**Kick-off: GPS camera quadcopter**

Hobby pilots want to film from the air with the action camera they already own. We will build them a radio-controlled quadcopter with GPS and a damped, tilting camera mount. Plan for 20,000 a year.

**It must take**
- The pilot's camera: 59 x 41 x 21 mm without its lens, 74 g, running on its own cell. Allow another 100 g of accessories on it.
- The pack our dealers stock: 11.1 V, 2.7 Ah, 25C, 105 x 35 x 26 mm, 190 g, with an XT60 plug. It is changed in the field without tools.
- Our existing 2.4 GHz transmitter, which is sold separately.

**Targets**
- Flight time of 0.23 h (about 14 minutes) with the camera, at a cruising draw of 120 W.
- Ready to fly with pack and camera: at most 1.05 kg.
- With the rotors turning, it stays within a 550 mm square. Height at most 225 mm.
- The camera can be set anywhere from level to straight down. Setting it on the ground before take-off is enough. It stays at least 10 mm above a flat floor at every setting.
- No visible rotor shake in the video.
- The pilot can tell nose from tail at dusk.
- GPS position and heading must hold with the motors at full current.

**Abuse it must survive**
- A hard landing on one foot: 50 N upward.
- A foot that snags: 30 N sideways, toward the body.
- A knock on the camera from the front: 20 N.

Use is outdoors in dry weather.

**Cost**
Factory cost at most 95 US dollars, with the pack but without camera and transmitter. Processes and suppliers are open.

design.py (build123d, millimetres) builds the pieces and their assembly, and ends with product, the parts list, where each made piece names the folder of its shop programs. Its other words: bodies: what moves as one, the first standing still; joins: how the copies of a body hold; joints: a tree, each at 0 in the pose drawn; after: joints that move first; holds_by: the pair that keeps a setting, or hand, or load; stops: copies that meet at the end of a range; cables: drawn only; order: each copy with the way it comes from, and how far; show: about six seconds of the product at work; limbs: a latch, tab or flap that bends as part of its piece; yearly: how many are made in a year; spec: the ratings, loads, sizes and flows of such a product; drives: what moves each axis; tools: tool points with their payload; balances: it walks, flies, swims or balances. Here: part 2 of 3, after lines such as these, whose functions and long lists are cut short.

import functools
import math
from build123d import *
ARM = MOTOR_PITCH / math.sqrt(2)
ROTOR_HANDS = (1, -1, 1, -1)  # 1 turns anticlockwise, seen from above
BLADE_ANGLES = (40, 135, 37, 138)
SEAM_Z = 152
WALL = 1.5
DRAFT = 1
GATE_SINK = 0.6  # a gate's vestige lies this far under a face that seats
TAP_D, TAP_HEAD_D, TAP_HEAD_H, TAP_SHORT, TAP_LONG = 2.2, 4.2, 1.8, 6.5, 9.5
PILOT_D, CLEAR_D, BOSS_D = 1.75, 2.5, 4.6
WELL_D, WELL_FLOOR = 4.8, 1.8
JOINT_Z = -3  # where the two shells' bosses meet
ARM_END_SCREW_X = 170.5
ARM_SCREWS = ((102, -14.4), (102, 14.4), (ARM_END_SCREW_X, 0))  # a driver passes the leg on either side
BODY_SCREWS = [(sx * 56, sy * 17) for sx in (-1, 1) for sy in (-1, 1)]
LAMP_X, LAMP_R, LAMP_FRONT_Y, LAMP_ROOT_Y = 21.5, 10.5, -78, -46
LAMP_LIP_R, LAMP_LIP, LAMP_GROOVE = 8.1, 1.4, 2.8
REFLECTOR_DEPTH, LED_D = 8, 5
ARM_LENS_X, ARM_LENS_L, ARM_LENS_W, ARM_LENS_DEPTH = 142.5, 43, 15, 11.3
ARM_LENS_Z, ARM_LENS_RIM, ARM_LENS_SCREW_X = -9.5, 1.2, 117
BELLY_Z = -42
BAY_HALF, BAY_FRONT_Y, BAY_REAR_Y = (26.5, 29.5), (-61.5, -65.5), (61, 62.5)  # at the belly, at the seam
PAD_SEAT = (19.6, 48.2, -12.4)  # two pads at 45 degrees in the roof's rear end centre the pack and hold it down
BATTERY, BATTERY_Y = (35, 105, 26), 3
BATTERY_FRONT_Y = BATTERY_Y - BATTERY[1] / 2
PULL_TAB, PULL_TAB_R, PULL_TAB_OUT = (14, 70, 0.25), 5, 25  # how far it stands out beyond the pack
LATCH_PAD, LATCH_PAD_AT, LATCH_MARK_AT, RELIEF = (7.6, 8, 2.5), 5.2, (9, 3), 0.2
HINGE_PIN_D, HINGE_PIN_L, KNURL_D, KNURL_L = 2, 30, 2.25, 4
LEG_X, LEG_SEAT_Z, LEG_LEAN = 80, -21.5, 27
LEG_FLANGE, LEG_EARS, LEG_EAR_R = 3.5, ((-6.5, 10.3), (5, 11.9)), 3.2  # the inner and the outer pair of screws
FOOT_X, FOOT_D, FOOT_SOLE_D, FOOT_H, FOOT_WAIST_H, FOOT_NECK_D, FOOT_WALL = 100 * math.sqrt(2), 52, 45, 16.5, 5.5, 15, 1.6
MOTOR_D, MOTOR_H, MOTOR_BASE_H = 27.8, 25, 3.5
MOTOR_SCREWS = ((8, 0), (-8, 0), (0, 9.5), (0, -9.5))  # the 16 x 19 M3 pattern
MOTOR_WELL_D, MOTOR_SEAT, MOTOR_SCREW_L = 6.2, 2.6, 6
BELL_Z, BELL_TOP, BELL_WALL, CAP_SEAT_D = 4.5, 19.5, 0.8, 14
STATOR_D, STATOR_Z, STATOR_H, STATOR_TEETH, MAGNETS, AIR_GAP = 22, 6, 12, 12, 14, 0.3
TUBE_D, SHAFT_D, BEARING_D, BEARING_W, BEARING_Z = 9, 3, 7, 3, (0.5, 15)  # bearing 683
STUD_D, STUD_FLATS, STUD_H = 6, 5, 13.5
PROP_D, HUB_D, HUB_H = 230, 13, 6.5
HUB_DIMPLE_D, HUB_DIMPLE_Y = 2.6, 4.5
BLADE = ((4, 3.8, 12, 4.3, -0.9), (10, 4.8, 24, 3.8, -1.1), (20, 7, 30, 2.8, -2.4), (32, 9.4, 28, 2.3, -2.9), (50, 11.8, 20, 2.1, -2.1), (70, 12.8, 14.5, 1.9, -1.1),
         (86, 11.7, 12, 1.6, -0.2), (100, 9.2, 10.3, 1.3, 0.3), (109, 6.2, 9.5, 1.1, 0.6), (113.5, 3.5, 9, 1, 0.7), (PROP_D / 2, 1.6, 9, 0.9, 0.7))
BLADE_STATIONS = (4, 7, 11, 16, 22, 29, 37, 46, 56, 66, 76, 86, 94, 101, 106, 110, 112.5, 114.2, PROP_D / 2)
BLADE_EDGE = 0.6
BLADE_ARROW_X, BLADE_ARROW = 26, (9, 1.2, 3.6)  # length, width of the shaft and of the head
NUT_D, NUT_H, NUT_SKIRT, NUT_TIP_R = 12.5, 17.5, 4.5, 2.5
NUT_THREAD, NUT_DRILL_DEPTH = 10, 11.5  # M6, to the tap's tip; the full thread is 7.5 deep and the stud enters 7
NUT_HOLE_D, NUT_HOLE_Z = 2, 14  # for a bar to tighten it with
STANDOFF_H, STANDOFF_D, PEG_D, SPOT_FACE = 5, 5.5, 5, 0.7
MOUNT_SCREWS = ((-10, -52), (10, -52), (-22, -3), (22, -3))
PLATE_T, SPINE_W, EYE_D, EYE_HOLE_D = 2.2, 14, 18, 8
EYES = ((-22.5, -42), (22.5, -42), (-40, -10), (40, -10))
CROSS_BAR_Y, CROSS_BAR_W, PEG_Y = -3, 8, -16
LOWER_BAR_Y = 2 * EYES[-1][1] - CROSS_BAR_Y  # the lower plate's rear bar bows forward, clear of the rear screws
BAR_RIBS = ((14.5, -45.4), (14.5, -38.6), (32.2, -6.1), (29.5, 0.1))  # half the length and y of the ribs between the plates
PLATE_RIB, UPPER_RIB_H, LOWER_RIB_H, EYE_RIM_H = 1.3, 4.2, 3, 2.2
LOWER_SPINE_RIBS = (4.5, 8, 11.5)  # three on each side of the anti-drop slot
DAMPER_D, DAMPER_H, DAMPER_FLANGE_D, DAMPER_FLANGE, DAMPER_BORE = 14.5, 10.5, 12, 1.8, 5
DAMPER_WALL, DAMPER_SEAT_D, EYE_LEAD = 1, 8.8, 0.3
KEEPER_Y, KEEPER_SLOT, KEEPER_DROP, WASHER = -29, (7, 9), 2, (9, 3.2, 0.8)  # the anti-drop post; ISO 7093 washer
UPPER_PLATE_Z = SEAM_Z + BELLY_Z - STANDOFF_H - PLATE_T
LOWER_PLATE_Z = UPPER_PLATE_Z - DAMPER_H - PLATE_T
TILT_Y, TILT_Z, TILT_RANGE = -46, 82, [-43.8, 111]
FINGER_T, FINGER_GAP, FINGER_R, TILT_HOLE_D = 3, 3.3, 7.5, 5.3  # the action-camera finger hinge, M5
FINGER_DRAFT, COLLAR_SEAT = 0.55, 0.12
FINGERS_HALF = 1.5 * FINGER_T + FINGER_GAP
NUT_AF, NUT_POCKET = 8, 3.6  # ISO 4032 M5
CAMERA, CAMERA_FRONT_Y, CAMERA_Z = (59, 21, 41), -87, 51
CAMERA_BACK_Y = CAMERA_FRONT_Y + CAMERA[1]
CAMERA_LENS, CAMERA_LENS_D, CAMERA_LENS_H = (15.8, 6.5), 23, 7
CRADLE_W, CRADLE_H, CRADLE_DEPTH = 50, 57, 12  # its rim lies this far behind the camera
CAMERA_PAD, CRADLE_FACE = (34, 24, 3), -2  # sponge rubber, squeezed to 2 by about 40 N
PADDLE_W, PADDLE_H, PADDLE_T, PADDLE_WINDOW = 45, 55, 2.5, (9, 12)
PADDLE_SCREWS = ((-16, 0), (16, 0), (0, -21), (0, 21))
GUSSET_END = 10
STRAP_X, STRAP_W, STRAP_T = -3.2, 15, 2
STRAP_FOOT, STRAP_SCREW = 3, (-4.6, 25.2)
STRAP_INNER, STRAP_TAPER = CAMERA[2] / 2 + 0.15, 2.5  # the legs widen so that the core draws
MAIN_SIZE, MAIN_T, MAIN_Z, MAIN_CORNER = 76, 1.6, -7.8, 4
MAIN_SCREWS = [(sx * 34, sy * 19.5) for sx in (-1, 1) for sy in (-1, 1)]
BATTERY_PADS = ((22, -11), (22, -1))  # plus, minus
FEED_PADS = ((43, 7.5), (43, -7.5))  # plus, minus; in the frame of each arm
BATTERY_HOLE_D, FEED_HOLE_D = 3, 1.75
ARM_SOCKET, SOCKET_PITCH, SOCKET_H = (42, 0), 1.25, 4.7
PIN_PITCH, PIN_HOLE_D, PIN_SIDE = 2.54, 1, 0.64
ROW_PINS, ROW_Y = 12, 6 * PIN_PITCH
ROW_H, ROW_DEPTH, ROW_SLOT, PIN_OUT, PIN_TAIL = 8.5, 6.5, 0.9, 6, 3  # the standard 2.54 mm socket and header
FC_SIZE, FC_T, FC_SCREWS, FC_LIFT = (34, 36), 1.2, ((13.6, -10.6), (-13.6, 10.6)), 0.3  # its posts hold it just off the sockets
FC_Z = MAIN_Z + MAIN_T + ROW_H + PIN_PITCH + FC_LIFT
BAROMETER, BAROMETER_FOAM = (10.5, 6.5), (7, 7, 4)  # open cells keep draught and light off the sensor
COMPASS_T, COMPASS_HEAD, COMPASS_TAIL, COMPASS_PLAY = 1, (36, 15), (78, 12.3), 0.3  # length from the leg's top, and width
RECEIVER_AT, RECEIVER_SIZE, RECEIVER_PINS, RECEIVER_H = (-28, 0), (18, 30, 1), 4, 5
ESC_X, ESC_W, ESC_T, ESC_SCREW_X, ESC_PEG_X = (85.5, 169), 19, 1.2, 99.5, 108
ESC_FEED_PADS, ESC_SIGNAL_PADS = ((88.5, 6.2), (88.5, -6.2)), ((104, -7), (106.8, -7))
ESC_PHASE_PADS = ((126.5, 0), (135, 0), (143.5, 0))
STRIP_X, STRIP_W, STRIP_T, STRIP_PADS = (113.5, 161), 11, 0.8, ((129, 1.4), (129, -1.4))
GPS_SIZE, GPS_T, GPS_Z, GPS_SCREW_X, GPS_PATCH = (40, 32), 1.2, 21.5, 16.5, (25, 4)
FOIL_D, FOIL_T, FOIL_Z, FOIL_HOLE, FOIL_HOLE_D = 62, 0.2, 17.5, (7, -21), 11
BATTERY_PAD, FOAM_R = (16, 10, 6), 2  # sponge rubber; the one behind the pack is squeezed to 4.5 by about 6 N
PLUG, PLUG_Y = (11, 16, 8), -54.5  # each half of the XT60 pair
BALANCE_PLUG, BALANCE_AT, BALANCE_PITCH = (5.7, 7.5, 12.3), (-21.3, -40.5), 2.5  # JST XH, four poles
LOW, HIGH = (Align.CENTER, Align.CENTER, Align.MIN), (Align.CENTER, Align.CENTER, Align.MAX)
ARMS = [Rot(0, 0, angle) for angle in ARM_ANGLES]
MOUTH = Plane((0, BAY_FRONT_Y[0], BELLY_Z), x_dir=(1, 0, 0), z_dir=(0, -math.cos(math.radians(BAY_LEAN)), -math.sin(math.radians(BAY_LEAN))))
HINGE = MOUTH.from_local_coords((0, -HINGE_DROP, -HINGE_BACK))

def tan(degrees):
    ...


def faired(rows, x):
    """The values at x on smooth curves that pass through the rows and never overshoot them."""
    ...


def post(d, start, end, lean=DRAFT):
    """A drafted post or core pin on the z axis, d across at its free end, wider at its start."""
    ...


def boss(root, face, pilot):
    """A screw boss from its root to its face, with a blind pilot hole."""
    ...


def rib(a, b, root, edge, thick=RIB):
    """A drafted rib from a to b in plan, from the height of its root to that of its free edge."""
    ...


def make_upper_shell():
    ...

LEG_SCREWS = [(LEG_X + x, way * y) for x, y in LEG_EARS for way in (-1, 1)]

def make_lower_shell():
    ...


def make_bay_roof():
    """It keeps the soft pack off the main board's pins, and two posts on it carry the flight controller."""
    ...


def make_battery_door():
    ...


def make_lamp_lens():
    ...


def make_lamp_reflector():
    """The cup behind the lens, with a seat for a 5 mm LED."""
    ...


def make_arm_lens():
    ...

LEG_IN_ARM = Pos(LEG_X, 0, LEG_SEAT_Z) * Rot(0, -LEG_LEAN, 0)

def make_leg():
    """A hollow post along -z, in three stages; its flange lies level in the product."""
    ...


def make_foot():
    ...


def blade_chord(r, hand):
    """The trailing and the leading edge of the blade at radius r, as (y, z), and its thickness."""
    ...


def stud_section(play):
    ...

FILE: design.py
def propeller(hand):
    """Two blades along x on a hub whose middle is the origin; the bore has the stud's two flats."""
    with BuildPart() as blade:
        for r in BLADE_STATIONS:
            trail, lead, thick = blade_chord(r, hand)
            at = lambda share, lift: (lead[0] + (trail[0] - lead[0]) * share, lead[1] + (trail[1] - lead[1]) * share + lift)
            edge, hump = BLADE_EDGE / 2, thick - BLADE_EDGE
            with BuildSketch(Plane.YZ.offset(r)):
                with BuildLine():
                    Bezier(at(0, edge), at(0.06, edge + 1.25 * hump), at(0.5, edge + hump), at(1, edge))
                    Line(at(1, edge), at(1, -edge))
                    Bezier(at(1, -edge), at(0.5, -edge), at(0.06, -edge - 0.35 * hump), at(0, -edge))
                    Line(at(0, -edge), at(0, edge))
                make_face()
        loft()
    # an arrow on the top of each blade points the way it turns, like the ring on its arm
    with BuildPart() as arrow:
        (length, shaft, head), (_, angle, thick, height) = BLADE_ARROW, faired(BLADE, BLADE_ARROW_X)
        with BuildSketch(Plane((BLADE_ARROW_X, 0, height + 0.72 * thick + RELIEF), x_dir=(1, 0, 0), z_dir=(0, -hand * tan(angle + 3), 1))):
            Rectangle(shaft, length - head)
            with Locations((0, hand * (length - head) / 2)):
                RegularPolygon(head / 2, 3, rotation=hand * 90)
        extrude(amount=thick / 2, dir=(0, 0, -1))
    with BuildPart() as prop:
        with BuildSketch(Plane.XZ):
            Polygon((0, -HUB_H / 2), (HUB_D / 2 - 0.15, -HUB_H / 2), (HUB_D / 2, 0), (HUB_D / 2 - 0.15, HUB_H / 2), (0, HUB_H / 2), align=None)
        revolve(axis=Axis.Z)
        add([Rot(0, 0, angle) * one.part for angle in (0, 180) for one in (blade, arrow)])
        extrude(stud_section(0.06), HUB_H, both=True, mode=Mode.SUBTRACT)
        # one dimple under the nut takes the gate, and the other balances it
        add([Pos(0, way * HUB_DIMPLE_Y) * post(HUB_DIMPLE_D, HUB_H / 2, HUB_H / 2 - GATE_SINK, 5) for way in (-1, 1)], mode=Mode.SUBTRACT)
    return prop.part


def make_propeller_ccw():
    return propeller(1)


def make_propeller_cw():
    return propeller(-1)


def nut_flank_end():
    """Where the nut's flank, an arc that leaves the skirt upright, runs into the round tip; and the radius of that arc."""
    across, high = NUT_D / 2 - NUT_TIP_R, NUT_H - NUT_TIP_R - NUT_SKIRT
    span = (across ** 2 + high ** 2) / (2 * across)
    return (NUT_TIP_R * (span - across) / span, NUT_H - NUT_TIP_R + NUT_TIP_R * high / span), span + NUT_TIP_R


def make_propeller_nut():
    tip, flank_r = nut_flank_end()
    drill_r = (STUD_D - 1) / 2
    with BuildPart() as nut:
        with BuildSketch(Plane.XZ):
            with BuildLine():
                Polyline((0, NUT_H), (0, NUT_DRILL_DEPTH + drill_r * tan(20)), (drill_r, NUT_DRILL_DEPTH), (drill_r, NUT_THREAD), (STUD_D / 2, NUT_THREAD), (STUD_D / 2, 0.3), (STUD_D / 2 + 0.3, 0),
                         (NUT_D / 2, 0), (NUT_D / 2, NUT_SKIRT))
                RadiusArc((NUT_D / 2, NUT_SKIRT), tip, -flank_r)
                RadiusArc(tip, (0, NUT_H), -NUT_TIP_R)
            make_face()
        revolve(axis=Axis.Z)
        with Locations((0, 0, NUT_HOLE_Z)):
            Cylinder(NUT_HOLE_D / 2, NUT_D, rotation=(0, 90, 0), mode=Mode.SUBTRACT)
    return nut.part


def make_left_hand_nut():
    """The same nut with a left-hand thread, for the two rotors that turn clockwise: their propellers' drag tightens it."""
    return make_propeller_nut()


# ---------------------------------------------------------------- camera mount
def eye_bars(rear_bar_y):
    """The four damper eyes on their cross bars, as both plates have them."""
    with BuildSketch() as bars:
        with Locations(*EYES):
            Circle(EYE_D / 2)
        with Locations((0, EYES[0][1])):
            Rectangle(2 * EYES[1][0], CROSS_BAR_W + 1)
        x, y = EYES[3]
        bow = math.copysign(1, rear_bar_y - y)
        half = [(x - 12, rear_bar_y - bow * CROSS_BAR_W / 2), (x - 2, y - 2 * bow), (x + 5, y + 6 * bow), (x - 10, rear_bar_y + bow * CROSS_BAR_W / 2)]
        Polygon(*half, *[(-u, v) for u, v in half[::-1]], align=None)
        with Locations(*EYES):
            Circle(EYE_HOLE_D / 2, mode=Mode.SUBTRACT)
    return bars.sketch


def eye_leads(face, inward):
    """The chamfers that lead the dampers' buttons into the eyes."""
    return [Pos(x, y) * post(EYE_HOLE_D, face, face + inward * EYE_LEAD, 45) for x, y in EYES]


def cable_loop():
    with BuildSketch() as loop:
        Circle(11.5)
        Circle(9.5, mode=Mode.SUBTRACT)
        Polygon((0, 0), (-15, 5), (-15, -15), (15, -15), (15, -9), align=None, mode=Mode.INTERSECT)
    return loop.sketch


def make_upper_plate():
    tab_x, tab_y = MOUNT_SCREWS[1]
    with BuildPart() as plate:
        with BuildSketch():
            add(eye_bars(CROSS_BAR_Y))
            with Locations((0, (tab_y + CROSS_BAR_Y) / 2)):
                Rectangle(SPINE_W, CROSS_BAR_Y - tab_y)
            SlotCenterPoint((0, tab_y), (tab_x + 1, tab_y), 6.5)
            # the loop that guides a camera lead
            with Locations((EYES[0][0] + 3, tab_y + 6.5)):
                add(cable_loop())
            with Locations(EYES[0]):
                Circle(EYE_HOLE_D / 2, mode=Mode.SUBTRACT)
            with Locations(*MOUNT_SCREWS):
                Circle(CLEAR_D / 2, mode=Mode.SUBTRACT)
            with Locations((0, PEG_Y)):
                Circle(PEG_D / 2 - 0.3, mode=Mode.SUBTRACT)
        extrude(amount=PLATE_T)
        # ribs under the spine and the bars, running out into a rim round each eye
        add([rib((x, tab_y), (x, CROSS_BAR_Y), 0.5, 0.5 - UPPER_RIB_H, PLATE_RIB) for x in (-SPINE_W / 2 + 2, SPINE_W / 2 - 2)])
        add([rib((2 - SPINE_W / 2, y), (SPINE_W / 2 - 2, y), 0.5, -2, PLATE_RIB) for y in (KEEPER_Y, PEG_Y + 5)])
        add([rib((-x, y), (x, y), 0.5, -UPPER_RIB_H, PLATE_RIB) for x, y in BAR_RIBS])
        (x0, y0), (x1, y1) = BAR_RIBS[-1], EYES[-1]
        add([rib((way * (x0 - 0.6), y0 - 0.1), (way * (x1 - 2), y1 + EYE_D / 2 - 1), 0.5, 0.3 - UPPER_RIB_H, PLATE_RIB - 0.2) for way in (-1, 1)])
        rim = post(EYE_D - 0.9, 0.5, -EYE_RIM_H, 2) - post(DAMPER_D + 0.2, -EYE_RIM_H, 0.5, 2)
        add([Pos(x, y) * rim for x, y in EYES])
        add([Pos(x, y) * post(TAP_HEAD_D + 0.3, 0, SPOT_FACE, 2) for x, y in MOUNT_SCREWS], mode=Mode.SUBTRACT)
        add(eye_leads(0, 1), mode=Mode.SUBTRACT)
        # the anti-drop post hangs free through the lower plate; its washer catches that before a button can pull out
        end, pilot = LOWER_PLATE_Z - KEEPER_DROP - UPPER_PLATE_Z, TAP_LONG - WASHER[2] + 0.8
        add(Pos(0, KEEPER_Y) * boss(0, end, pilot))
        add(Pos(0, KEEPER_Y) * post(CLEAR_D, PLATE_T, end + pilot + WALL), mode=Mode.SUBTRACT)
    return plate.part


def finger(profile, x, hinge_z):
    """A hinge finger at x with the given side profile. It is FINGER_T thick at the hinge and thins toward -z."""
    with BuildPart() as blade:
        extrude(Plane.YZ.offset(x) * profile, FINGER_T, both=True)
        with BuildSketch(Plane.XZ):
            half = [(FINGER_T / 2 + rise * tan(FINGER_DRAFT), hinge_z + rise) for rise in (-10, 20)]
            Polygon(*[(x + across, z) for across, z in half], *[(x - across, z) for across, z in half[::-1]], align=None)
        extrude(amount=60, both=True, mode=Mode.INTERSECT)
    return blade.part


def make_lower_plate():
    drop = LOWER_PLATE_Z - TILT_Z
    with BuildSketch() as profile:
        with Locations((TILT_Y, -drop)):
            Circle(FINGER_R)
        Polygon((TILT_Y - FINGER_R, -drop), (TILT_Y + FINGER_R, -drop), (TILT_Y + FINGER_R + 0.2, 0), (TILT_Y - FINGER_R - 0.2, 0), align=None)
        with Locations((TILT_Y, -drop)):
            Circle(TILT_HOLE_D / 2, mode=Mode.SUBTRACT)
    with BuildPart() as plate:
        with BuildSketch():
            add(eye_bars(LOWER_BAR_Y))
            with Locations((0, (EYES[0][1] + LOWER_BAR_Y) / 2)):
                Rectangle(SPINE_W + 11, LOWER_BAR_Y - EYES[0][1])
            # a tongue carries the fingers, and a slot passes the anti-drop post
            with Locations((0, TILT_Y)):
                RectangleRounded(2 * FINGER_T + FINGER_GAP + 2, 2 * FINGER_R + 1, 0.8)
            with Locations((0, KEEPER_Y)):
                SlotOverall(*KEEPER_SLOT[::-1], rotation=90, mode=Mode.SUBTRACT)
        extrude(amount=PLATE_T)
        add(eye_leads(PLATE_T, -1), mode=Mode.SUBTRACT)
        bars = [*BAR_RIBS[:2], *[(x, CROSS_BAR_Y + LOWER_BAR_Y - y) for x, y in BAR_RIBS[2:]]]
        add([rib((way * x, bars[0][1]), (way * x, bars[2][1]), PLATE_T - 0.5, PLATE_T + LOWER_RIB_H, PLATE_RIB) for x in LOWER_SPINE_RIBS for way in (-1, 1)])
        add([rib((-x, y), (x, y), PLATE_T - 0.5, PLATE_T + LOWER_RIB_H, PLATE_RIB) for x, y in bars])
        add([finger(profile.sketch, way * (FINGER_T + FINGER_GAP) / 2, -drop) for way in (-1, 1)])
    return plate.part


def make_damper():
    """A thin ball of 30 Shore A silicone, about 1 N/mm, with a button at each end; its middle is the origin."""
    ball, neck, seat = DAMPER_H / 2, EYE_HOLE_D / 2, DAMPER_SEAT_D / 2
    end, inside = ball + PLATE_T + DAMPER_FLANGE, (seat - 0.5 * DAMPER_WALL, ball - 0.85 * DAMPER_WALL)
    with BuildPart() as damper:
        with BuildSketch(Plane.XZ):
            with BuildLine():
                Polyline((seat, ball), (neck, ball), (neck, ball + PLATE_T), (DAMPER_FLANGE_D / 2, ball + PLATE_T), (DAMPER_FLANGE_D / 2, end - 1), (neck + 0.5, end),
                         (DAMPER_BORE / 2, end), (DAMPER_BORE / 2, inside[1]), inside)
                TangentArc((DAMPER_D / 2, 0), (seat, ball), tangent=(0, 1))
                TangentArc((DAMPER_D / 2 - DAMPER_WALL, 0), inside, tangent=(0, 1))
                mirror(about=Plane.XZ)
            make_face()
        revolve(axis=Axis.Z)
    return damper.part


# The adapter, cradle, strap and camera are drawn about the middle of the camera's back, z forward and y up.
HEAD = Plane((0, CAMERA_BACK_Y, CAMERA_Z), x_dir=(1, 0, 0), z_dir=(0, -1, 0))
TILT_IN_HEAD = (TILT_Z - CAMERA_Z, CAMERA_BACK_Y - TILT_Y)
STRAP_SCREWS = [(STRAP_SCREW[0], way * STRAP_SCREW[1]) for way in (-1, 1)]
NUT_BOSS_R, NUT_BOSS_H, NECK_TOP, NECK_FOOT = NUT_AF / 2 + 1.8, NUT_POCKET + 0.4, PADDLE_H / 2 + 0.2, PADDLE_SCREWS[3][1] + 2.5


def adapter_finger(foot):
    """A finger from the side: the eye, and a web that runs from its back down to the paddle at foot."""
    (up, out), back = TILT_IN_HEAD, -CRADLE_DEPTH - PADDLE_T
    reach = Vector(foot - up, back - out)
    heel = Vector(up, out) + reach.normalized().rotate(Axis.Z, math.degrees(math.acos(FINGER_R / reach.length))) * FINGER_R
    with BuildSketch() as profile:
        with Locations((up, out)):
            Circle(FINGER_R)
        Polygon((foot, back), (heel.X, heel.Y), (up, out), (up, out + FINGER_R), (NECK_TOP, -CRADLE_DEPTH), (foot, -CRADLE_DEPTH), align=None)
    return profile.sketch


def make_camera_adapter():
    back = -CRADLE_DEPTH - PADDLE_T
    up, out = TILT_IN_HEAD
    with BuildPart() as adapter:
        with BuildSketch(Plane.XY.offset(back)):
            SlotOverall(PADDLE_H, PADDLE_W, rotation=90)
            # the paddle's top is notched for the lower plate's two fingers
            with Locations((0, up - FINGER_R + 1.5)):
                Rectangle(2 * (FINGER_T + FINGER_GAP), FINGER_R, align=(Align.CENTER, Align.MIN), mode=Mode.SUBTRACT)
            with Locations((0, 9)):
                Rectangle(*PADDLE_WINDOW, mode=Mode.SUBTRACT)
            with Locations(*PADDLE_SCREWS):
                Circle(CLEAR_D / 2, mode=Mode.SUBTRACT)
        extrude(amount=PADDLE_T)
        # the outer fingers run down past the top screw as gussets; the middle one ends above it
        add([finger(adapter_finger(GUSSET_END if k else NECK_FOOT), k * (FINGER_T + FINGER_GAP), out) for k in (-1, 0, 1)])
        # a boss with a pocket keeps the nut from turning, and the screw's collar has a level seat
        with BuildSketch(Plane.YZ.offset(FINGERS_HALF - 0.2)):
            with Locations((up, out)):
                Circle(NUT_BOSS_R)
        extrude(amount=NUT_BOSS_H + 0.2)
        with BuildSketch(Plane.YZ.offset(FINGERS_HALF)):
            with Locations((up, out)):
                RegularPolygon(NUT_AF / 2 + 0.08, 6, major_radius=False)
        extrude(amount=NUT_BOSS_H, mode=Mode.SUBTRACT)
        with BuildSketch(Plane.YZ.offset(-FINGERS_HALF - COLLAR_SEAT)):
            with Locations((up, out)):
                Circle(NUT_AF / 2 + 0.8)
        extrude(amount=2 * COLLAR_SEAT)
        with Locations((0, up, out)):
            Cylinder(TILT_HOLE_D / 2, 4 * FINGERS_HALF, rotation=(0, 90, 0), mode=Mode.SUBTRACT)
    return adapter.part


def make_camera_cradle():
    pilot = TAP_LONG - STRAP_FOOT + 1
    with BuildPart() as cradle:
        for inset, mode in ((0, Mode.ADD), (WALL, Mode.SUBTRACT)):
            with BuildSketch(Plane.XY.offset(-CRADLE_DEPTH)):
                SlotOverall(CRADLE_H - 2 * inset, CRADLE_W - 2 * inset, rotation=90)
            extrude(amount=CRADLE_DEPTH + CRADLE_FACE - inset, taper=DRAFT, mode=mode)
        # bosses for the adapter's screws behind and the strap's in front
        add([Pos(x, y) * boss(CRADLE_FACE - 0.5, -CRADLE_DEPTH, TAP_LONG - PADDLE_T + 1.5) for x, y in PADDLE_SCREWS])
        add([Pos(x, y) * post(BOSS_D - 0.2, CRADLE_FACE - 0.5, CRADLE_FACE - pilot - 1.2, 0.6) for x, y in STRAP_SCREWS])
        add([Pos(x, y) * post(PILOT_D - 0.1, CRADLE_FACE, CRADLE_FACE - pilot, 0.5) for x, y in STRAP_SCREWS], mode=Mode.SUBTRACT)
    return cradle.part


def make_camera_strap():
    """A saddle round the camera, between lens and display. Its feet are screwed down on the cradle, and the pad behind the camera gives the squeeze."""
    inner, depth = STRAP_INNER, CAMERA[1]
    high = depth + STRAP_T + 1 - CRADLE_FACE
    with BuildPart() as strap:
        with BuildSketch(Plane.YZ.offset(STRAP_X)) as side:
            instep = CRADLE_FACE + STRAP_FOOT
            half = [(inner + 0.25, CRADLE_FACE), (CRADLE_H / 2, CRADLE_FACE), (CRADLE_H / 2, instep), (inner + STRAP_T + 0.2, instep), (inner + STRAP_T - 0.05, depth + STRAP_T)]
            Polygon(*half, *[(-y, z) for y, z in half[::-1]], (-inner, depth), (inner, depth), align=None)
            fillet(side.vertices().group_by(Axis.Y)[-1], STRAP_T)
        extrude(amount=STRAP_W / 2, both=True)
        with BuildSketch(Plane.XZ):
            with Locations((STRAP_X, CRADLE_FACE)):
                Trapezoid(STRAP_W, high, 90 - STRAP_TAPER, align=(Align.CENTER, Align.MIN))
        extrude(amount=CAMERA[2], both=True, mode=Mode.INTERSECT)
        # the feet follow the cradle's rim
        with BuildSketch(Plane.XY.offset(CRADLE_FACE)):
            SlotOverall(CRADLE_H - 0.2, CRADLE_W - 0.2, rotation=90)
        extrude(amount=high, taper=DRAFT, mode=Mode.INTERSECT)
        add([Pos(x, y) * post(CLEAR_D, instep, CRADLE_FACE) for x, y in STRAP_SCREWS], mode=Mode.SUBTRACT)
    return strap.part


# ---------------------------------------------------------------- boards, foil, pads and tab
def pin_row(count):
    return [((k - (count - 1) / 2) * PIN_PITCH, 0) for k in range(count)]


ROW_HOLES = [(x, way * ROW_Y) for way in (-1, 1) for x, _ in pin_row(ROW_PINS)]
RECEIVER_HOLES = [(RECEIVER_AT[0] + x, RECEIVER_AT[1] - RECEIVER_SIZE[1] / 2 + 2.5) for x, _ in pin_row(RECEIVER_PINS)]
ESC_BOSS_HOLE_D, FC_POST_HOLE_D = BOSS_D + 0.8, BOSS_D + 1


def make_main_board():
    with BuildPart() as board:
        with BuildSketch():
            RectangleRounded(MAIN_SIZE, MAIN_SIZE, MAIN_CORNER)
            with Locations(*MAIN_SCREWS):
                Circle(CLEAR_D / 2, mode=Mode.SUBTRACT)
            with Locations(*ROW_HOLES, *RECEIVER_HOLES):
                Circle(PIN_HOLE_D / 2, mode=Mode.SUBTRACT)
            with Locations(*FC_SCREWS):
                Circle(FC_POST_HOLE_D / 2, mode=Mode.SUBTRACT)
            with Locations(*BATTERY_PADS):
                Circle(BATTERY_HOLE_D / 2, mode=Mode.SUBTRACT)
            with Locations(*[(turn * Pos(at)).position for turn in ARMS for at in FEED_PADS]):
                Circle(FEED_HOLE_D / 2, mode=Mode.SUBTRACT)
        extrude(amount=MAIN_T)
    return board.part


def make_flight_controller():
    with BuildPart() as board:
        with BuildSketch():
            RectangleRounded(*FC_SIZE, 1)
            with Locations(*FC_SCREWS):
                Circle(CLEAR_D / 2, mode=Mode.SUBTRACT)
            with Locations(*ROW_HOLES):
                Circle(PIN_HOLE_D / 2, mode=Mode.SUBTRACT)
        extrude(amount=FC_T)
    return board.part


def make_speed_controller():
    """Drawn in the frame of its arm. A peg of the lower shell passes through it, and its end forks round a boss of the upper one."""
    with BuildPart() as board:
        with BuildSketch():
            with Locations((sum(ESC_X) / 2, 0)):
                RectangleRounded(ESC_X[1] - ESC_X[0], ESC_W, 1)
            with Locations((ESC_PEG_X, 0), (ARM_END_SCREW_X, 0)):
                Circle(ESC_BOSS_HOLE_D / 2, mode=Mode.SUBTRACT)
            with Locations((ESC_SCREW_X, 0)):
                Circle(CLEAR_D / 2, mode=Mode.SUBTRACT)
        extrude(amount=ESC_T)
    return board.part


def make_led_strip():
    """Drawn along its arm, LEDs up; it is fitted face down on the lens."""
    with BuildPart() as board:
        with BuildSketch():
            with Locations((sum(STRIP_X) / 2, 0)):
                RectangleRounded(STRIP_X[1] - STRIP_X[0], STRIP_W, 2)
            with Locations((ARM_LENS_SCREW_X, 0)):
                Circle(CLEAR_D / 2, mode=Mode.SUBTRACT)
        extrude(amount=STRIP_T)
    return board.part


def make_compass():
    """A strip along x that slides down the leg's rails and holds its chip far from the motor's current.
    Its top edge lies along the leg's slanting flange, so it fits one way only, and the shell shuts it in."""
    (head, wide), (tail, narrow) = COMPASS_HEAD, COMPASS_TAIL
    half = [(head, wide / 2), (head + 2, narrow / 2), (tail, narrow / 2)]
    top = [(COMPASS_PLAY + y * tan(LEG_LEAN), y) for y in (wide / 2, -wide / 2)]
    with BuildPart() as board:
        with BuildSketch():
            Polygon(*top, *[(x, -y) for x, y in half], *half[::-1], align=None)
        extrude(amount=COMPASS_T)
    return board.part


def make_shield_foil():
    with BuildPart() as foil:
        with BuildSketch():
            Circle(FOIL_D / 2)
            with Locations(FOIL_HOLE):
                Circle(FOIL_HOLE_D / 2, mode=Mode.SUBTRACT)
        extrude(amount=FOIL_T)
    return foil.part


def die_cut(size, corner):
    with BuildPart() as blank:
        with BuildSketch():
            RectangleRounded(*size[:2], corner)
        extrude(amount=size[2])
    return blank.part


def make_battery_pad():
    return die_cut(BATTERY_PAD, FOAM_R)


def make_camera_pad():
    return die_cut(CAMERA_PAD, FOAM_R)


def make_barometer_foam():
    return die_cut(BAROMETER_FOAM, FOAM_R)


def make_pull_tab():
    return die_cut(PULL_TAB, PULL_TAB_R)


# ---------------------------------------------------------------- bought: the motor
def ring(outer_d, inner_d, z0, z1):
    with BuildPart() as tube:
        with BuildSketch(Plane.XY.offset(z0)):
            Circle(outer_d / 2)
            Circle(inner_d / 2, mode=Mode.SUBTRACT)
        extrude(amount=z1 - z0)
    return tube.part


def make_motor_base():
    with BuildPart() as base:
        Cylinder(MOTOR_D / 2, MOTOR_BASE_H, align=LOW)
        chamfer(base.edges().group_by(Axis.Z)[0], 0.8)
        Cylinder(TUBE_D / 2, BEARING_Z[1] + BEARING_W, align=LOW)
        Cylinder(BEARING_D / 2 - 0.7, MOTOR_H, align=LOW, mode=Mode.SUBTRACT)
        with Locations((0, 0, BEARING_Z[0] + BEARING_W)):
            Cylinder(BEARING_D / 2, 2 * BEARING_W, align=HIGH, mode=Mode.SUBTRACT)
        with Locations((0, 0, BEARING_Z[1])):
            Cylinder(BEARING_D / 2, 2 * BEARING_W, align=LOW, mode=Mode.SUBTRACT)
        with Locations(*MOTOR_SCREWS):
            Cylinder(1.5, MOTOR_BASE_H, align=LOW, mode=Mode.SUBTRACT)
        with PolarLocations(10, 4, 45):
            Cylinder(2, MOTOR_BASE_H, align=LOW, mode=Mode.SUBTRACT)
    return base.part


TOOTH_W, SHOE_T, YOKE_D = 1.6, 0.8, 11.4


def make_motor_stator():
    with BuildPart() as stack:
        with BuildSketch(Plane.XY.offset(STATOR_Z)):
            Circle(STATOR_D / 2)
            Circle(STATOR_D / 2 - SHOE_T, mode=Mode.SUBTRACT)
            with PolarLocations(STATOR_D / 2, STATOR_TEETH, 180 / STATOR_TEETH):
                Rectangle(4, 1.3, mode=Mode.SUBTRACT)
            with PolarLocations(STATOR_D / 2 - SHOE_T / 2, STATOR_TEETH):
                Rectangle(STATOR_D / 2 - TUBE_D / 2, TOOTH_W, align=(Align.MAX, Align.CENTER))
            Circle(YOKE_D / 2)
            Circle(TUBE_D / 2, mode=Mode.SUBTRACT)
        extrude(amount=STATOR_H)
    return stack.part


def make_motor_winding():
    root, tip, over = YOKE_D / 2 + 0.1, STATOR_D / 2 - SHOE_T - 0.3, 1.3
    with BuildPart() as coil:
        for x, width in ((root, 2.8), (tip, 4.4)):
            with BuildSketch(Plane.YZ.offset(x)):
                with Locations((0, STATOR_Z + STATOR_H / 2)):
                    RectangleRounded(width, STATOR_H + 2 * over, 1.2)
        loft(ruled=True)
        with Locations((0, 0, STATOR_Z)):
            Box(STATOR_D, TOOTH_W, STATOR_H, align=LOW, mode=Mode.SUBTRACT)
    with BuildPart() as winding:
        with PolarLocations(0, STATOR_TEETH):
            add(coil.part)
        add(ring(YOKE_D + 2.4, YOKE_D + 0.8, STATOR_Z - over - 0.4, STATOR_Z - 0.5))
    return winding.part


def make_motor_bearing():
    return ring(BEARING_D, SHAFT_D + 0.04, 0, BEARING_W)


def make_motor_bell():
    """The steel ring with its magnets."""
    with BuildPart() as bell:
        add(ring(MOTOR_D, MOTOR_D - 2 * BELL_WALL, BELL_Z, BELL_TOP))
        with BuildSketch(Plane.XY.offset(STATOR_Z)):
            with PolarLocations(STATOR_D / 2 + AIR_GAP, MAGNETS):
                Rectangle((MOTOR_D - STATOR_D) / 2 - AIR_GAP - BELL_WALL + 0.05, 4, align=(Align.MIN, Align.CENTER))
        extrude(amount=STATOR_H)
    return bell.part


def make_motor_cap():
    """The vented cone with the propeller's seat and stud."""
    r, hub_z = MOTOR_D / 2, BEARING_Z[1] + BEARING_W + 0.1
    with BuildPart() as cap:
        with BuildSketch(Plane.XZ):
            Polygon((SHAFT_D / 2, hub_z), (2.2, hub_z), (2.2, hub_z + 0.6), (4.5, hub_z + 0.6), (4.5, MOTOR_H - 2), (CAP_SEAT_D / 2, MOTOR_H - 2), (r - 1.8, BELL_TOP), (r, BELL_TOP), (r, BELL_TOP + 0.7),
                    (CAP_SEAT_D / 2 + 1.5, MOTOR_H - 0.4), (CAP_SEAT_D / 2, MOTOR_H), (STUD_D / 2, MOTOR_H), (STUD_D / 2, MOTOR_H + STUD_H - 0.6), (STUD_D / 2 - 0.6, MOTOR_H + STUD_H),
                    (0, MOTOR_H + STUD_H), (0, MOTOR_H), (SHAFT_D / 2, MOTOR_H), align=None)
        revolve(axis=Axis.Z)
        with Locations(*[(0, way * (STUD_FLATS / 2 + 1), MOTOR_H) for way in (-1, 1)]):
            Box(STUD_D, 2, STUD_H, align=LOW, mode=Mode.SUBTRACT)
        with PolarLocations(10, 5):
            Cylinder(2.4, MOTOR_H + 1, align=LOW, mode=Mode.SUBTRACT)
    return cap.part


def make_motor_shaft():
    """With the circlip under the lower bearing."""
    with BuildPart() as shaft:
        with Locations((0, 0, -1.4)):
            Cylinder(SHAFT_D / 2, MOTOR_H + 1.4, align=LOW)
        add(ring(5.6, 2, BEARING_Z[0] - 0.7, BEARING_Z[0] - 0.1))
    return shaft.part


# ---------------------------------------------------------------- bought: camera, battery, modules and fasteners
CAMERA_PLATE = 2


def make_camera_body():
    w, depth, h = CAMERA
    with BuildPart() as body:
        with BuildSketch():
            RectangleRounded(w, h, 2.5)
        extrude(amount=depth - CAMERA_PLATE)
        with Locations((*CAMERA_LENS, depth - CAMERA_PLATE)):
            Cylinder(CAMERA_LENS_D / 2, CAMERA_PLATE + CAMERA_LENS_H, align=LOW)
        chamfer(body.edges().group_by(Axis.Z)[-1], 0.8)
        with Locations((*CAMERA_LENS, depth + CAMERA_LENS_H)):
            Cylinder(8, 1.5, align=HIGH, mode=Mode.SUBTRACT)
        with Locations((*CAMERA_LENS, depth + CAMERA_LENS_H - 10)):
            Sphere(9.8, arc_size1=45, align=None)
        with Locations((-18.3, 7.5, depth - CAMERA_PLATE)):
            Box(14, 18, CAMERA_PLATE - 0.3, align=LOW)
        with Locations((-18.3, h / 2, depth / 2)):
            Cylinder(5.5, 1.6, rotation=(90, 0, 0))
    return body.part


def make_camera_front():
    w, depth, h = CAMERA
    with BuildPart() as plate:
        with BuildSketch(Plane.XY.offset(depth - CAMERA_PLATE)):
            RectangleRounded(w, h, 2.5)
        extrude(amount=CAMERA_PLATE)
        fillet(plate.edges().group_by(Axis.Z)[-1], 0.8)
        with Locations((*CAMERA_LENS, depth)):
            Cylinder(CAMERA_LENS_D / 2, 4 * CAMERA_PLATE, mode=Mode.SUBTRACT)
        with Locations((-18.3, 7.5, depth)):
            Box(14, 18, 4 * CAMERA_PLATE, mode=Mode.SUBTRACT)
        with Locations((-18.3, -10.8, 0)):
            add(ring(13.5, 11.5, depth - 0.6, depth + 1), mode=Mode.SUBTRACT)
            add(ring(7, 5.6, depth - 0.3, depth + 1), mode=Mode.SUBTRACT)
        # two status lights beside the button
        with Locations((-10.2, -8, depth), (-10.2, -13.6, depth)):
            Cylinder(1, 0.6, mode=Mode.SUBTRACT)
    return plate.part


def make_battery():
    with BuildPart() as pack:
        Box(*BATTERY, align=LOW)
        fillet(pack.edges(), 2.5)
    return pack.part


def plug_section(inset):
    """XT60: 16 x 8, with two corners cut off as a key. The keyed side is minus, the square side plus."""
    with BuildSketch(Plane.YZ) as section:
        Rectangle(PLUG[1] - 2 * inset, PLUG[2] - 2 * inset)
        chamfer(section.vertices().group_by(Axis.X)[-1], 2.4 - 0.6 * inset)
    return section.sketch


def make_battery_plug():
    with BuildPart() as plug:
        extrude(plug_section(0), 4 - PLUG[0], dir=(1, 0, 0))
        extrude(plug_section(0.9), 7, dir=(1, 0, 0))
    return plug.part


def make_supply_plug():
    with BuildPart() as plug:
        extrude(plug_section(0), PLUG[0] + 4, dir=(1, 0, 0))
        extrude(plug_section(0.9), 7, dir=(1, 0, 0), mode=Mode.SUBTRACT)
    return plug.part


def make_balance_plug():
    with BuildPart() as plug:
        Box(*BALANCE_PLUG, align=LOW)
        with Locations(*[(0, BALANCE_PLUG[1] / 2, BALANCE_PLUG[2] / 2 + (k - 1.5) * BALANCE_PITCH) for k in range(4)]):
            Box(1, BALANCE_PLUG[1], 1, mode=Mode.SUBTRACT)
    return plug.part


def pin_header(count, bar, above, pulled=0):
    """A bar of square pins that stands on a board; so many are pulled out at its end."""
    with BuildPart() as header:
        Box(count * PIN_PITCH, PIN_PITCH, bar, align=LOW)
        with Locations(*[(x, 0, -PIN_TAIL) for x, _ in pin_row(count)[:count - pulled]]):
            Box(PIN_SIDE, PIN_SIDE, PIN_TAIL + bar + above, align=LOW)
    return header.part


def make_pin_row():
    return pin_header(ROW_PINS, PIN_PITCH, PIN_OUT, 1)


def make_pin_socket():
    """A key plug fills its last hole, where the row has no pin, so that the flight controller fits one way only."""
    with BuildPart() as socket:
        add(pin_header(ROW_PINS, ROW_H, 0))
        with Locations(*[(x, 0, ROW_H) for x, _ in pin_row(ROW_PINS)[:-1]]):
            Box(ROW_SLOT, ROW_SLOT, 2, align=HIGH, mode=Mode.SUBTRACT)
            Box(PIN_SIDE, PIN_SIDE, ROW_DEPTH, align=HIGH, mode=Mode.SUBTRACT)
    return socket.part


def make_receiver():
    """A module on its own pins, with its radio chip, crystal and servo header."""
    w, long, thick = RECEIVER_SIZE
    with BuildPart() as module:
        add(Pos(0, 2.5 - long / 2) * pin_header(RECEIVER_PINS, RECEIVER_H, thick + 1))
        with Locations((0, long / 2 - 3, 0)):
            Box(8, 3, RECEIVER_H, align=LOW)
        with Locations((0, 0, RECEIVER_H)):
            Box(w, long, thick, align=LOW)
        with Locations((1, -1, RECEIVER_H + thick)):
            Box(5, 5, 1, align=LOW)
            with Locations((0, -6)):
                Box(5, 3.2, 1.2, align=LOW)
        with Locations((0, long / 2 - 5, RECEIVER_H + thick)):
            Box(7 * PIN_PITCH, 3 * PIN_PITCH, 2.5, align=LOW)
            with GridLocations(PIN_PITCH, PIN_PITCH, 7, 3):
                Box(PIN_SIDE, PIN_SIDE, 8, align=LOW)
    return module.part


def make_gps_module():
    with BuildPart() as module:
        with BuildSketch():
            RectangleRounded(*GPS_SIZE, 3)
            with Locations((-GPS_SCREW_X, 0), (GPS_SCREW_X, 0)):
                Circle(CLEAR_D / 2, mode=Mode.SUBTRACT)
        extrude(amount=GPS_T)
        with BuildSketch(Plane.XY.offset(GPS_T)):
            RectangleRounded(GPS_PATCH[0], GPS_PATCH[0], 3)
        extrude(amount=GPS_PATCH[1])
        Box(12, 16, 2.4, align=HIGH)
        with Locations((FOIL_HOLE[0], 3 - GPS_SIZE[1] / 2)):
            Box(9.3, 4, 3, align=HIGH)
    return module.part


def make_led():
    with BuildPart() as led:
        Cylinder(2.9, 1, align=LOW)
        Cylinder(LED_D / 2, 8.6, align=LOW)
        fillet(led.edges().group_by(Axis.Z)[-1], 2.4)
        Box(3, 0.5, 4, align=HIGH)
    return led.part


def pan_screw(d, length, head_d, head_h, point):
    with BuildPart() as screw:
        with BuildSketch(Plane.XZ):
            Polygon((0, -length), (point[0], -length), (d / 2, point[1] - length), (d / 2, 0), (head_d / 2, 0), (head_d / 2, 0.5 * head_h), (0.3 * head_d, head_h), (0, head_h), align=None)
        revolve(axis=Axis.Z)
        with Locations((0, 0, head_h)):
            for turn in (0, 90):
                Box(0.52 * head_d, 0.5, 0.55 * head_h, rotation=(0, 0, turn), align=HIGH, mode=Mode.SUBTRACT)
    return screw.part

THUMB_THREAD, THUMB_COLLAR, THUMB_KNOB = 21, (8.5, 11), (11, 12)


def make_thumbscrew():
    with BuildPart() as screw:
        Cylinder(2.5, THUMB_THREAD, align=HIGH)
        Cylinder(THUMB_COLLAR[0] / 2, THUMB_COLLAR[1], align=LOW)
        with BuildSketch(Plane.XY.offset(THUMB_COLLAR[1])):
            Circle(THUMB_KNOB[0] / 2)
            with PolarLocations(THUMB_KNOB[0] / 2 + 0.2, 16):
                Circle(0.7, mode=Mode.SUBTRACT)
        extrude(amount=THUMB_KNOB[1])
    return screw.part


def make_hex_nut():
    with BuildPart() as nut:
        with BuildSketch():
            RegularPolygon(NUT_AF / 2, 6, major_radius=False, rotation=30)
            Circle(2.5, mode=Mode.SUBTRACT)
        extrude(amount=4.7)
    return nut.part


def make_washer():
    return ring(*WASHER[:2], 0, WASHER[2])


def make_hinge_pin():
    """The straight knurl at its end bites into one lug of the shell."""
    with BuildPart() as pin:
        Cylinder(HINGE_PIN_D / 2, HINGE_PIN_L, align=LOW)
        chamfer(pin.edges().filter_by(GeomType.CIRCLE), 0.25)
        with BuildSketch(Plane.XY.offset(HINGE_PIN_L - KNURL_L - 0.5)):
            with PolarLocations(KNURL_D / 2 - 0.25, 12):
                RegularPolygon(0.25, 4)
        extrude(amount=KNURL_L)
    return pin.part


# ---------------------------------------------------------------- places
SEAM = Pos(0, 0, SEAM_Z)
IN_ARM = [SEAM * turn for turn in ARMS]
MOTORS = [arm * Pos(ARM, 0) for arm in IN_ARM]
ROTORS = [Pos(motor.position) * Rot(0, 0, angle) for motor, angle in zip(MOTORS, BLADE_ANGLES)]
ON_HUB, FROM_BELOW = Pos(0, 0, MOTOR_H + HUB_H), Rot(180, 0, 0)
LAMPS = [SEAM * Pos(x, LAMP_FRONT_Y + LAMP_LIP + LAMP_GROOVE / 2, 0) * Rot(90, 0, 0) for x in (-LAMP_X, LAMP_X)]
DOOR = SEAM * MOUTH.location
MAIN_TOP = SEAM_Z + MAIN_Z + MAIN_T
STRIP_TOP = ARM_LENS_Z + ARM_LENS_RIM + STRIP_T
BAY_FLOOR = SEAM_Z + BELLY_Z + WALL
REAR_WALL = Plane((0, BAY_REAR_Y[0] - WALL, SEAM_Z + BELLY_Z), x_dir=(1, 0, 0), z_dir=(0, BELLY_Z, BAY_REAR_Y[1] - BAY_REAR_Y[0])).location
PAD_SEATS = [REAR_WALL * Pos(0, WALL + BATTERY[2] / 2), *[SEAM * Plane((side * PAD_SEAT[0], *PAD_SEAT[1:]), x_dir=(0, 1, 0), z_dir=(-side, 0, -1)).location for side in (-1, 1)]]
COMPASS = IN_ARM[0] * LEG_IN_ARM * Plane((0, COMPASS_T / 2, 0), x_dir=(0, 0, -1), z_dir=(0, -1, 0)).location
KEEPER = Pos(0, KEEPER_Y, LOWER_PLATE_Z - KEEPER_DROP) * FROM_BELOW
PLUGS = Pos(-4, PLUG_Y, BAY_FLOOR + PLUG[1] / 2) * Rot(-90, 0, 0)  # keyed side down, at the black leads

if __name__ == "__main__":
    ccw, cw, nut, leg, foot, damper = make_propeller_ccw(), make_propeller_cw(), make_propeller_nut(), make_leg(), make_foot(), make_damper()
    arm_lens, strip, esc, lamp_lens, reflector, led = make_arm_lens(), make_led_strip(), make_speed_controller(), make_lamp_lens(), make_lamp_reflector(), make_led()
    base, stator, winding, bearing = make_motor_base(), make_motor_stator(), make_motor_winding(), make_motor_bearing()
    bell, cap, shaft, socket, row = make_motor_bell(), make_motor_cap(), make_motor_shaft(), make_pin_socket(), make_pin_row()
    short, long = (pan_screw(TAP_D, length, TAP_HEAD_D, TAP_HEAD_H, (0.2, 1.75)) for length in (TAP_SHORT, TAP_LONG))
    left_nut, m3 = make_left_hand_nut(), pan_screw(3, MOTOR_SCREW_L, 5.6, 2.4, (1.15, 0.35))
    assembly = Compound(children=[
        SEAM * make_lower_shell(),  # Lower shell-1
        SEAM * make_upper_shell(),  # Upper shell-1
        SEAM * make_bay_roof(),  # Bay roof-1
        DOOR * make_battery_door(),  # Battery door-1
        SEAM * Pos(-HINGE_PIN_L / 2, HINGE.Y, HINGE.Z) * Rot(0, 90, 0) * make_hinge_pin(),  # Door pin-1
        *[arm * LEG_IN_ARM * leg for arm in IN_ARM],  # Leg
        *[turn * Pos(FOOT_X, 0) * foot for turn in ARMS],  # Foot
        *[lamp * lamp_lens for lamp in LAMPS],  # Lamp lens
        *[lamp * reflector for lamp in LAMPS],  # Lamp reflector
        *[lamp * Pos(0, 0, -REFLECTOR_DEPTH - 2) * led for lamp in LAMPS],  # Lamp LED
        *[arm * Pos(ARM_LENS_X, 0, ARM_LENS_Z) * arm_lens for arm in IN_ARM[:2]],  # Front arm lens
        *[arm * Pos(ARM_LENS_X, 0, ARM_LENS_Z) * arm_lens for arm in IN_ARM[2:]],  # Rear arm lens
        *[arm * Pos(0, 0, STRIP_TOP) * FROM_BELOW * strip for arm in IN_ARM],  # LED strip
        *[arm * Pos(0, 0, JOINT_Z) * esc for arm in IN_ARM],  # Speed controller
        *[motor * base for motor in MOTORS],  # Motor base
        *[motor * stator for motor in MOTORS],  # Motor stator
        *[motor * winding for motor in MOTORS],  # Motor winding
        *[motor * Pos(0, 0, z) * bearing for motor in MOTORS for z in BEARING_Z],  # Motor bearing
        *[rotor * shaft for rotor in ROTORS],  # Motor shaft
        *[rotor * bell for rotor in ROTORS],  # Motor bell
        ROTORS[0] * cap,  # Front motor cap-1
        ROTORS[1] * cap,  # Front left-hand motor cap-1
        ROTORS[2] * cap,  # Rear motor cap-1
        ROTORS[3] * cap,  # Rear left-hand motor cap-1
        *[rotor * Pos(0, 0, MOTOR_H + HUB_H / 2) * ccw for rotor in ROTORS[0::2]],  # Propeller CCW
        *[rotor * Pos(0, 0, MOTOR_H + HUB_H / 2) * cw for rotor in ROTORS[1::2]],  # Propeller CW
        ROTORS[0] * ON_HUB * nut,  # Front propeller nut-1
        ROTORS[1] * ON_HUB * left_nut,  # Front left-hand propeller nut-1
        ROTORS[2] * ON_HUB * nut,  # Rear propeller nut-1
        ROTORS[3] * ON_HUB * left_nut,  # Rear left-hand propeller nut-1
        SEAM * Pos(0, 0, MAIN_Z) * make_main_board(),  # Main board-1
        *[Pos(0, way * ROW_Y, MAIN_TOP) * socket for way in (-1, 1)],  # Pin socket
        *[SEAM * Pos(0, way * ROW_Y, FC_Z) * FROM_BELOW * row for way in (-1, 1)],  # Pin row
        SEAM * Pos(0, 0, FC_Z) * make_flight_controller(),  # Flight controller-1
        SEAM * Pos(*BAROMETER, FC_Z + FC_T) * make_barometer_foam(),  # Barometer foam-1
        Pos(*RECEIVER_AT, MAIN_TOP) * make_receiver(),  # Receiver-1
        SEAM * Pos(0, 0, GPS_Z) * make_gps_module(),  # GPS module-1
        SEAM * Pos(0, 0, FOIL_Z - FOIL_T) * make_shield_foil(),  # Shield foil-1
        COMPASS * make_compass(),  # Compass-1
        *[seat * make_battery_pad() for seat in PAD_SEATS],  # Battery pad
        Pos(0, BATTERY_Y, BAY_FLOOR) * make_battery(),  # Battery-1
        Pos(0, BATTERY_FRONT_Y - PULL_TAB_OUT + PULL_TAB[1] / 2, BAY_FLOOR + BATTERY[2]) * make_pull_tab(),  # Pull tab-1
        PLUGS * make_battery_plug(),  # Battery plug-1
        PLUGS * make_supply_plug(),  # Supply plug-1
        Pos(*BALANCE_AT, BAY_FLOOR) * make_balance_plug(),  # Balance plug-1
        Pos(0, 0, UPPER_PLATE_Z) * make_upper_plate(),  # Upper mount plate-1
        *[Pos(x, y, UPPER_PLATE_Z - DAMPER_H / 2) * damper for x, y in EYES],  # Damper
        Pos(0, 0, LOWER_PLATE_Z) * make_lower_plate(),  # Lower mount plate-1
        KEEPER * make_washer(),  # Anti-drop washer-1
        KEEPER * Pos(0, 0, WASHER[2]) * long,  # Anti-drop screw-1
        HEAD.location * make_camera_adapter(),  # Camera adapter-1
        HEAD.location * make_camera_cradle(),  # Camera cradle-1
        HEAD.location * Pos(0, 0, CRADLE_FACE) * make_camera_pad(),  # Camera pad-1
        HEAD.location * make_camera_strap(),  # Camera strap-1
        HEAD.location * make_camera_body(),  # Camera-1
        HEAD.location * make_camera_front(),  # Camera front-1
        Pos(-FINGERS_HALF - COLLAR_SEAT, TILT_Y, TILT_Z) * Rot(0, -90, 0) * make_thumbscrew(),  # Thumbscrew-1
        Pos(FINGERS_HALF, TILT_Y, TILT_Z) * Rot(0, 90, 0) * Rot(0, 0, 30) * make_hex_nut(),  # Tilt nut-1
        *[motor * Pos(x, y, -MOTOR_SEAT) * FROM_BELOW * m3 for motor in MOTORS for x, y in MOTOR_SCREWS],  # Motor screw, nylon patch
        *[arm * Pos(x, y, JOINT_Z - WELL_FLOOR) * FROM_BELOW * long for arm in IN_ARM for x, y in ARM_SCREWS],  # Shell screw
        *[SEAM * Pos(x, y, JOINT_Z - WELL_FLOOR) * FROM_BELOW * long for x, y in BODY_SCREWS],  # Shell screw
        *[arm * Pos(x, y, LEG_SEAT_Z - LEG_FLANGE) * FROM_BELOW * long for arm in IN_ARM for x, y in LEG_SCREWS],  # Leg screw
        *[arm * Pos(ARM_LENS_SCREW_X, 0, STRIP_TOP) * short for arm in IN_ARM],  # Lens screw
        *[arm * Pos(ESC_SCREW_X, 0, JOINT_Z + ESC_T) * short for arm in IN_ARM],  # Controller screw
        *[Pos(x, y, MAIN_TOP) * long for x, y in MAIN_SCREWS],  # Board screw
        *[SEAM * Pos(x, y, FC_Z + FC_T) * short for x, y in FC_SCREWS],  # Flight controller screw
        *[SEAM * Pos(x, 0, GPS_Z) * FROM_BELOW * short for x in (-GPS_SCREW_X, GPS_SCREW_X)],  # GPS screw
        *[Pos(x, y, UPPER_PLATE_Z + SPOT_FACE) * FROM_BELOW * short for x, y in MOUNT_SCREWS],  # Mount screw
        *[HEAD.location * Pos(x, y, CRADLE_FACE + STRAP_FOOT) * long for x, y in STRAP_SCREWS],  # Strap screw
        *[HEAD.location * Pos(x, y, -CRADLE_DEPTH - PADDLE_T) * FROM_BELOW * long for x, y in PADDLE_SCREWS],  # Adapter screw
    ])


# ---------------------------------------------------------------- the product
def xyz(place, *point):
    return [round(v, 2) for v in (place * Pos(*point)).position]


def way(place, *direction):
    return [round(v, 4) for v in (place * Pos(*direction)).position - place.position]


def copies(name, last, first=1):
    return [f"{name}-{k}" for k in range(first, last + 1)]


def by_end(name, k):
    """The copy in arm k of a piece that has one colour at the front and another at the rear."""
    return f"{'Front' if k < 2 else 'Rear'} {name}-{k % 2 + 1}"


def by_hand(name, k):
    """The same, for a piece whose thread is left-handed where the rotor turns clockwise."""
    return f"{'Front' if k < 2 else 'Rear'} {'' if ROTOR_HANDS[k] > 0 else 'left-hand '}{name}-1"


def made(folder, material, finish, **more):
    return {"folder": folder, "material": material, "finish": finish, **more}


def unit(name, material, finish, grams, **more):
    return {"bought": name, "material": material, "finish": finish, "grams": grams, **more}


WHITE, UP, DOWN = "white plastic", [0, 0, 1], [0, 0, -1]
MOTOR = "brushless outrunner motor 2212, 950 KV, 11.1 V, 12 A, M6 stud with two flats; sold in pairs, one with a right-hand and one with a left-hand thread"
ACTION_CAMERA = "action camera 59 x 41 x 21 with its own cell"
XT60 = "XT60 plug pair 60 A"
STUD_THREAD = [{"male": True, "d": STUD_D, "pitch": 1, "from": [0, 0, MOTOR_H + HUB_H - 0.5], "to": [0, 0, MOTOR_H + STUD_H]}]
NUT_TAPPED = [{"male": False, "d": STUD_D, "pitch": 1, "from": [0, 0, 0], "to": [0, 0, NUT_THREAD]}]
LEFT_STUD_THREAD, LEFT_NUT_TAPPED = ([{**thread[0], "left": True}] for thread in (STUD_THREAD, NUT_TAPPED))
PROPELLERS = [f"Propeller {'CCW' if hand > 0 else 'CW'}-{k // 2 + 1}" for k, hand in enumerate(ROTOR_HANDS)]
STATORS = [[f"Motor base-{k + 1}", f"Motor stator-{k + 1}", f"Motor winding-{k + 1}", *copies("Motor bearing", 2 * k + 2, 2 * k + 1)] for k in range(4)]
BELLS = [[f"Motor shaft-{k + 1}", f"Motor bell-{k + 1}", by_hand("motor cap", k)] for k in range(4)]
HEAD_COPIES = ["Camera adapter-1", "Camera cradle-1", "Camera pad-1", "Camera strap-1", "Camera-1", "Camera front-1", "Thumbscrew-1", "Tilt nut-1", *copies("Strap screw", 2), *copies("Adapter screw", 4)]


def wire(d, colour, *stops):
    """stops: the frame, the point and the direction of each place that the wire passes."""
    return {"d": d, "finish": f"{colour} rubber", "through": [["frame", xyz(place, *at), way(place, *Vector(heading).normalized())] for place, at, heading in stops]}


def run(place, *stops):
    return [(place, at, heading) for at, heading in stops]


# Silicone wire: thin-walled 14 AWG from the battery, 18 AWG to the arms, 20 AWG to the motors, 28 AWG for the rest
BATTERY_WIRE, FEED_WIRE, PHASE_WIRE, THIN_WIRE, MULTICORE = 3, 2.3, 1.8, 1, 2
MAIN_FACE, ESC_FACE, OUT, IN = MAIN_Z + MAIN_T, JOINT_Z + ESC_T, (1, 0, 0), (-1, 0, 0)
PLUG_Z = [BELLY_Z + WALL + PLUG[1] / 2 + side * 3.6 for side in (1, -1)]  # plus, minus


def from_socket(place, x, y):
    return run(place, ((x, y, MAIN_FACE), UP), ((x, y, MAIN_FACE + SOCKET_H), UP))


def arm_wires(arm, hand):
    wires = []
    # all motors are wound alike: red and black change pads where the rotor turns clockwise
    yellow, *pair = (6.2, "yellow"), (-4.3, "red"), (4.2, "black")
    for (x, _), (y, colour) in zip(ESC_PHASE_PADS, (yellow, *pair[::hand])):
        motor_x = ARM - math.sqrt((MOTOR_D / 2) ** 2 - y ** 2)
        wires.append(wire(PHASE_WIRE, colour, *run(arm, ((x, 0, ESC_FACE), (0.25, 0.02 * y, 1)), ((x + 7, 0.5 * y, 4), (1, 0.07 * y, 0)), ((x + 21, y, 3), (1, 0, -0.08)), ((motor_x, y, MOTOR_BASE_H / 2), OUT))))
    # the two feed wires lie side by side, so that their fields cancel at the compass
    for (x0, y0), (x1, y1), colour in zip(FEED_PADS, ESC_FEED_PADS, ("red", "black")):
        wires.append(wire(FEED_WIRE, colour, *run(arm, ((x0, y0, MAIN_FACE), (0.1, 0, 1)), ((x0 + 9, 0.7 * y0, 6.5), (1, -0.04 * y0, 0.6)), ((x1 - 21, 0.17 * y0, 10), OUT),
                                                 ((x1 - 8, 0.6 * y1, 8), (1, 0.05 * y1, -0.4)), ((x1, y1, ESC_FACE), (0.1, 0, -1)))))
    x0 = ARM_SOCKET[0]
    pins = [k * SOCKET_PITCH for k in (1.5, 0.5, -0.5, -1.5)]
    for y0, side, colour in zip(pins, (1, -1), ("black", "red")):
        x1, y1 = STRIP_PADS[0]
        wires.append(wire(THIN_WIRE, colour, *from_socket(arm, x0, y0), *run(arm, ((x0 + 5, y0, 1.5), OUT), ((x0 + 24, side * 2.5, -3.5), (1, side * 0.12, -0.2)), ((ESC_SCREW_X - 3.5, side * 5, -6.3), OUT),
                                                                            ((ARM_LENS_SCREW_X + 2, side * 4, -5.3), (1, -side * 0.2, 0)), ((x1, side * y1, STRIP_TOP), (1, -side * 0.1, -1)))))
    for y0, (x1, y1), z, colour in zip(pins[2:], ESC_SIGNAL_PADS, (4, 5.8), ("white", "black")):
        wires.append(wire(THIN_WIRE, colour, *from_socket(arm, x0, y0), *run(arm, ((x0 + 7, y0, z), OUT), ((x1 - 7, -2.6, z), (1, -0.15, 0)), ((x1, y1, ESC_FACE), (0, -0.3, -1)))))
    return wires


def down_leg(arm):
    """From beside the main board, under the arm's wires and through the hole above the leg."""
    return [*run(arm, ((50, 13, -3), (1, -0.3, -0.5)), ((67, 3.5, -9.5), (1, -0.55, -0.35))), (arm * LEG_IN_ARM, (0, -2.2, 5), DOWN), (arm * LEG_IN_ARM, (0, -2.2, -2), DOWN)]
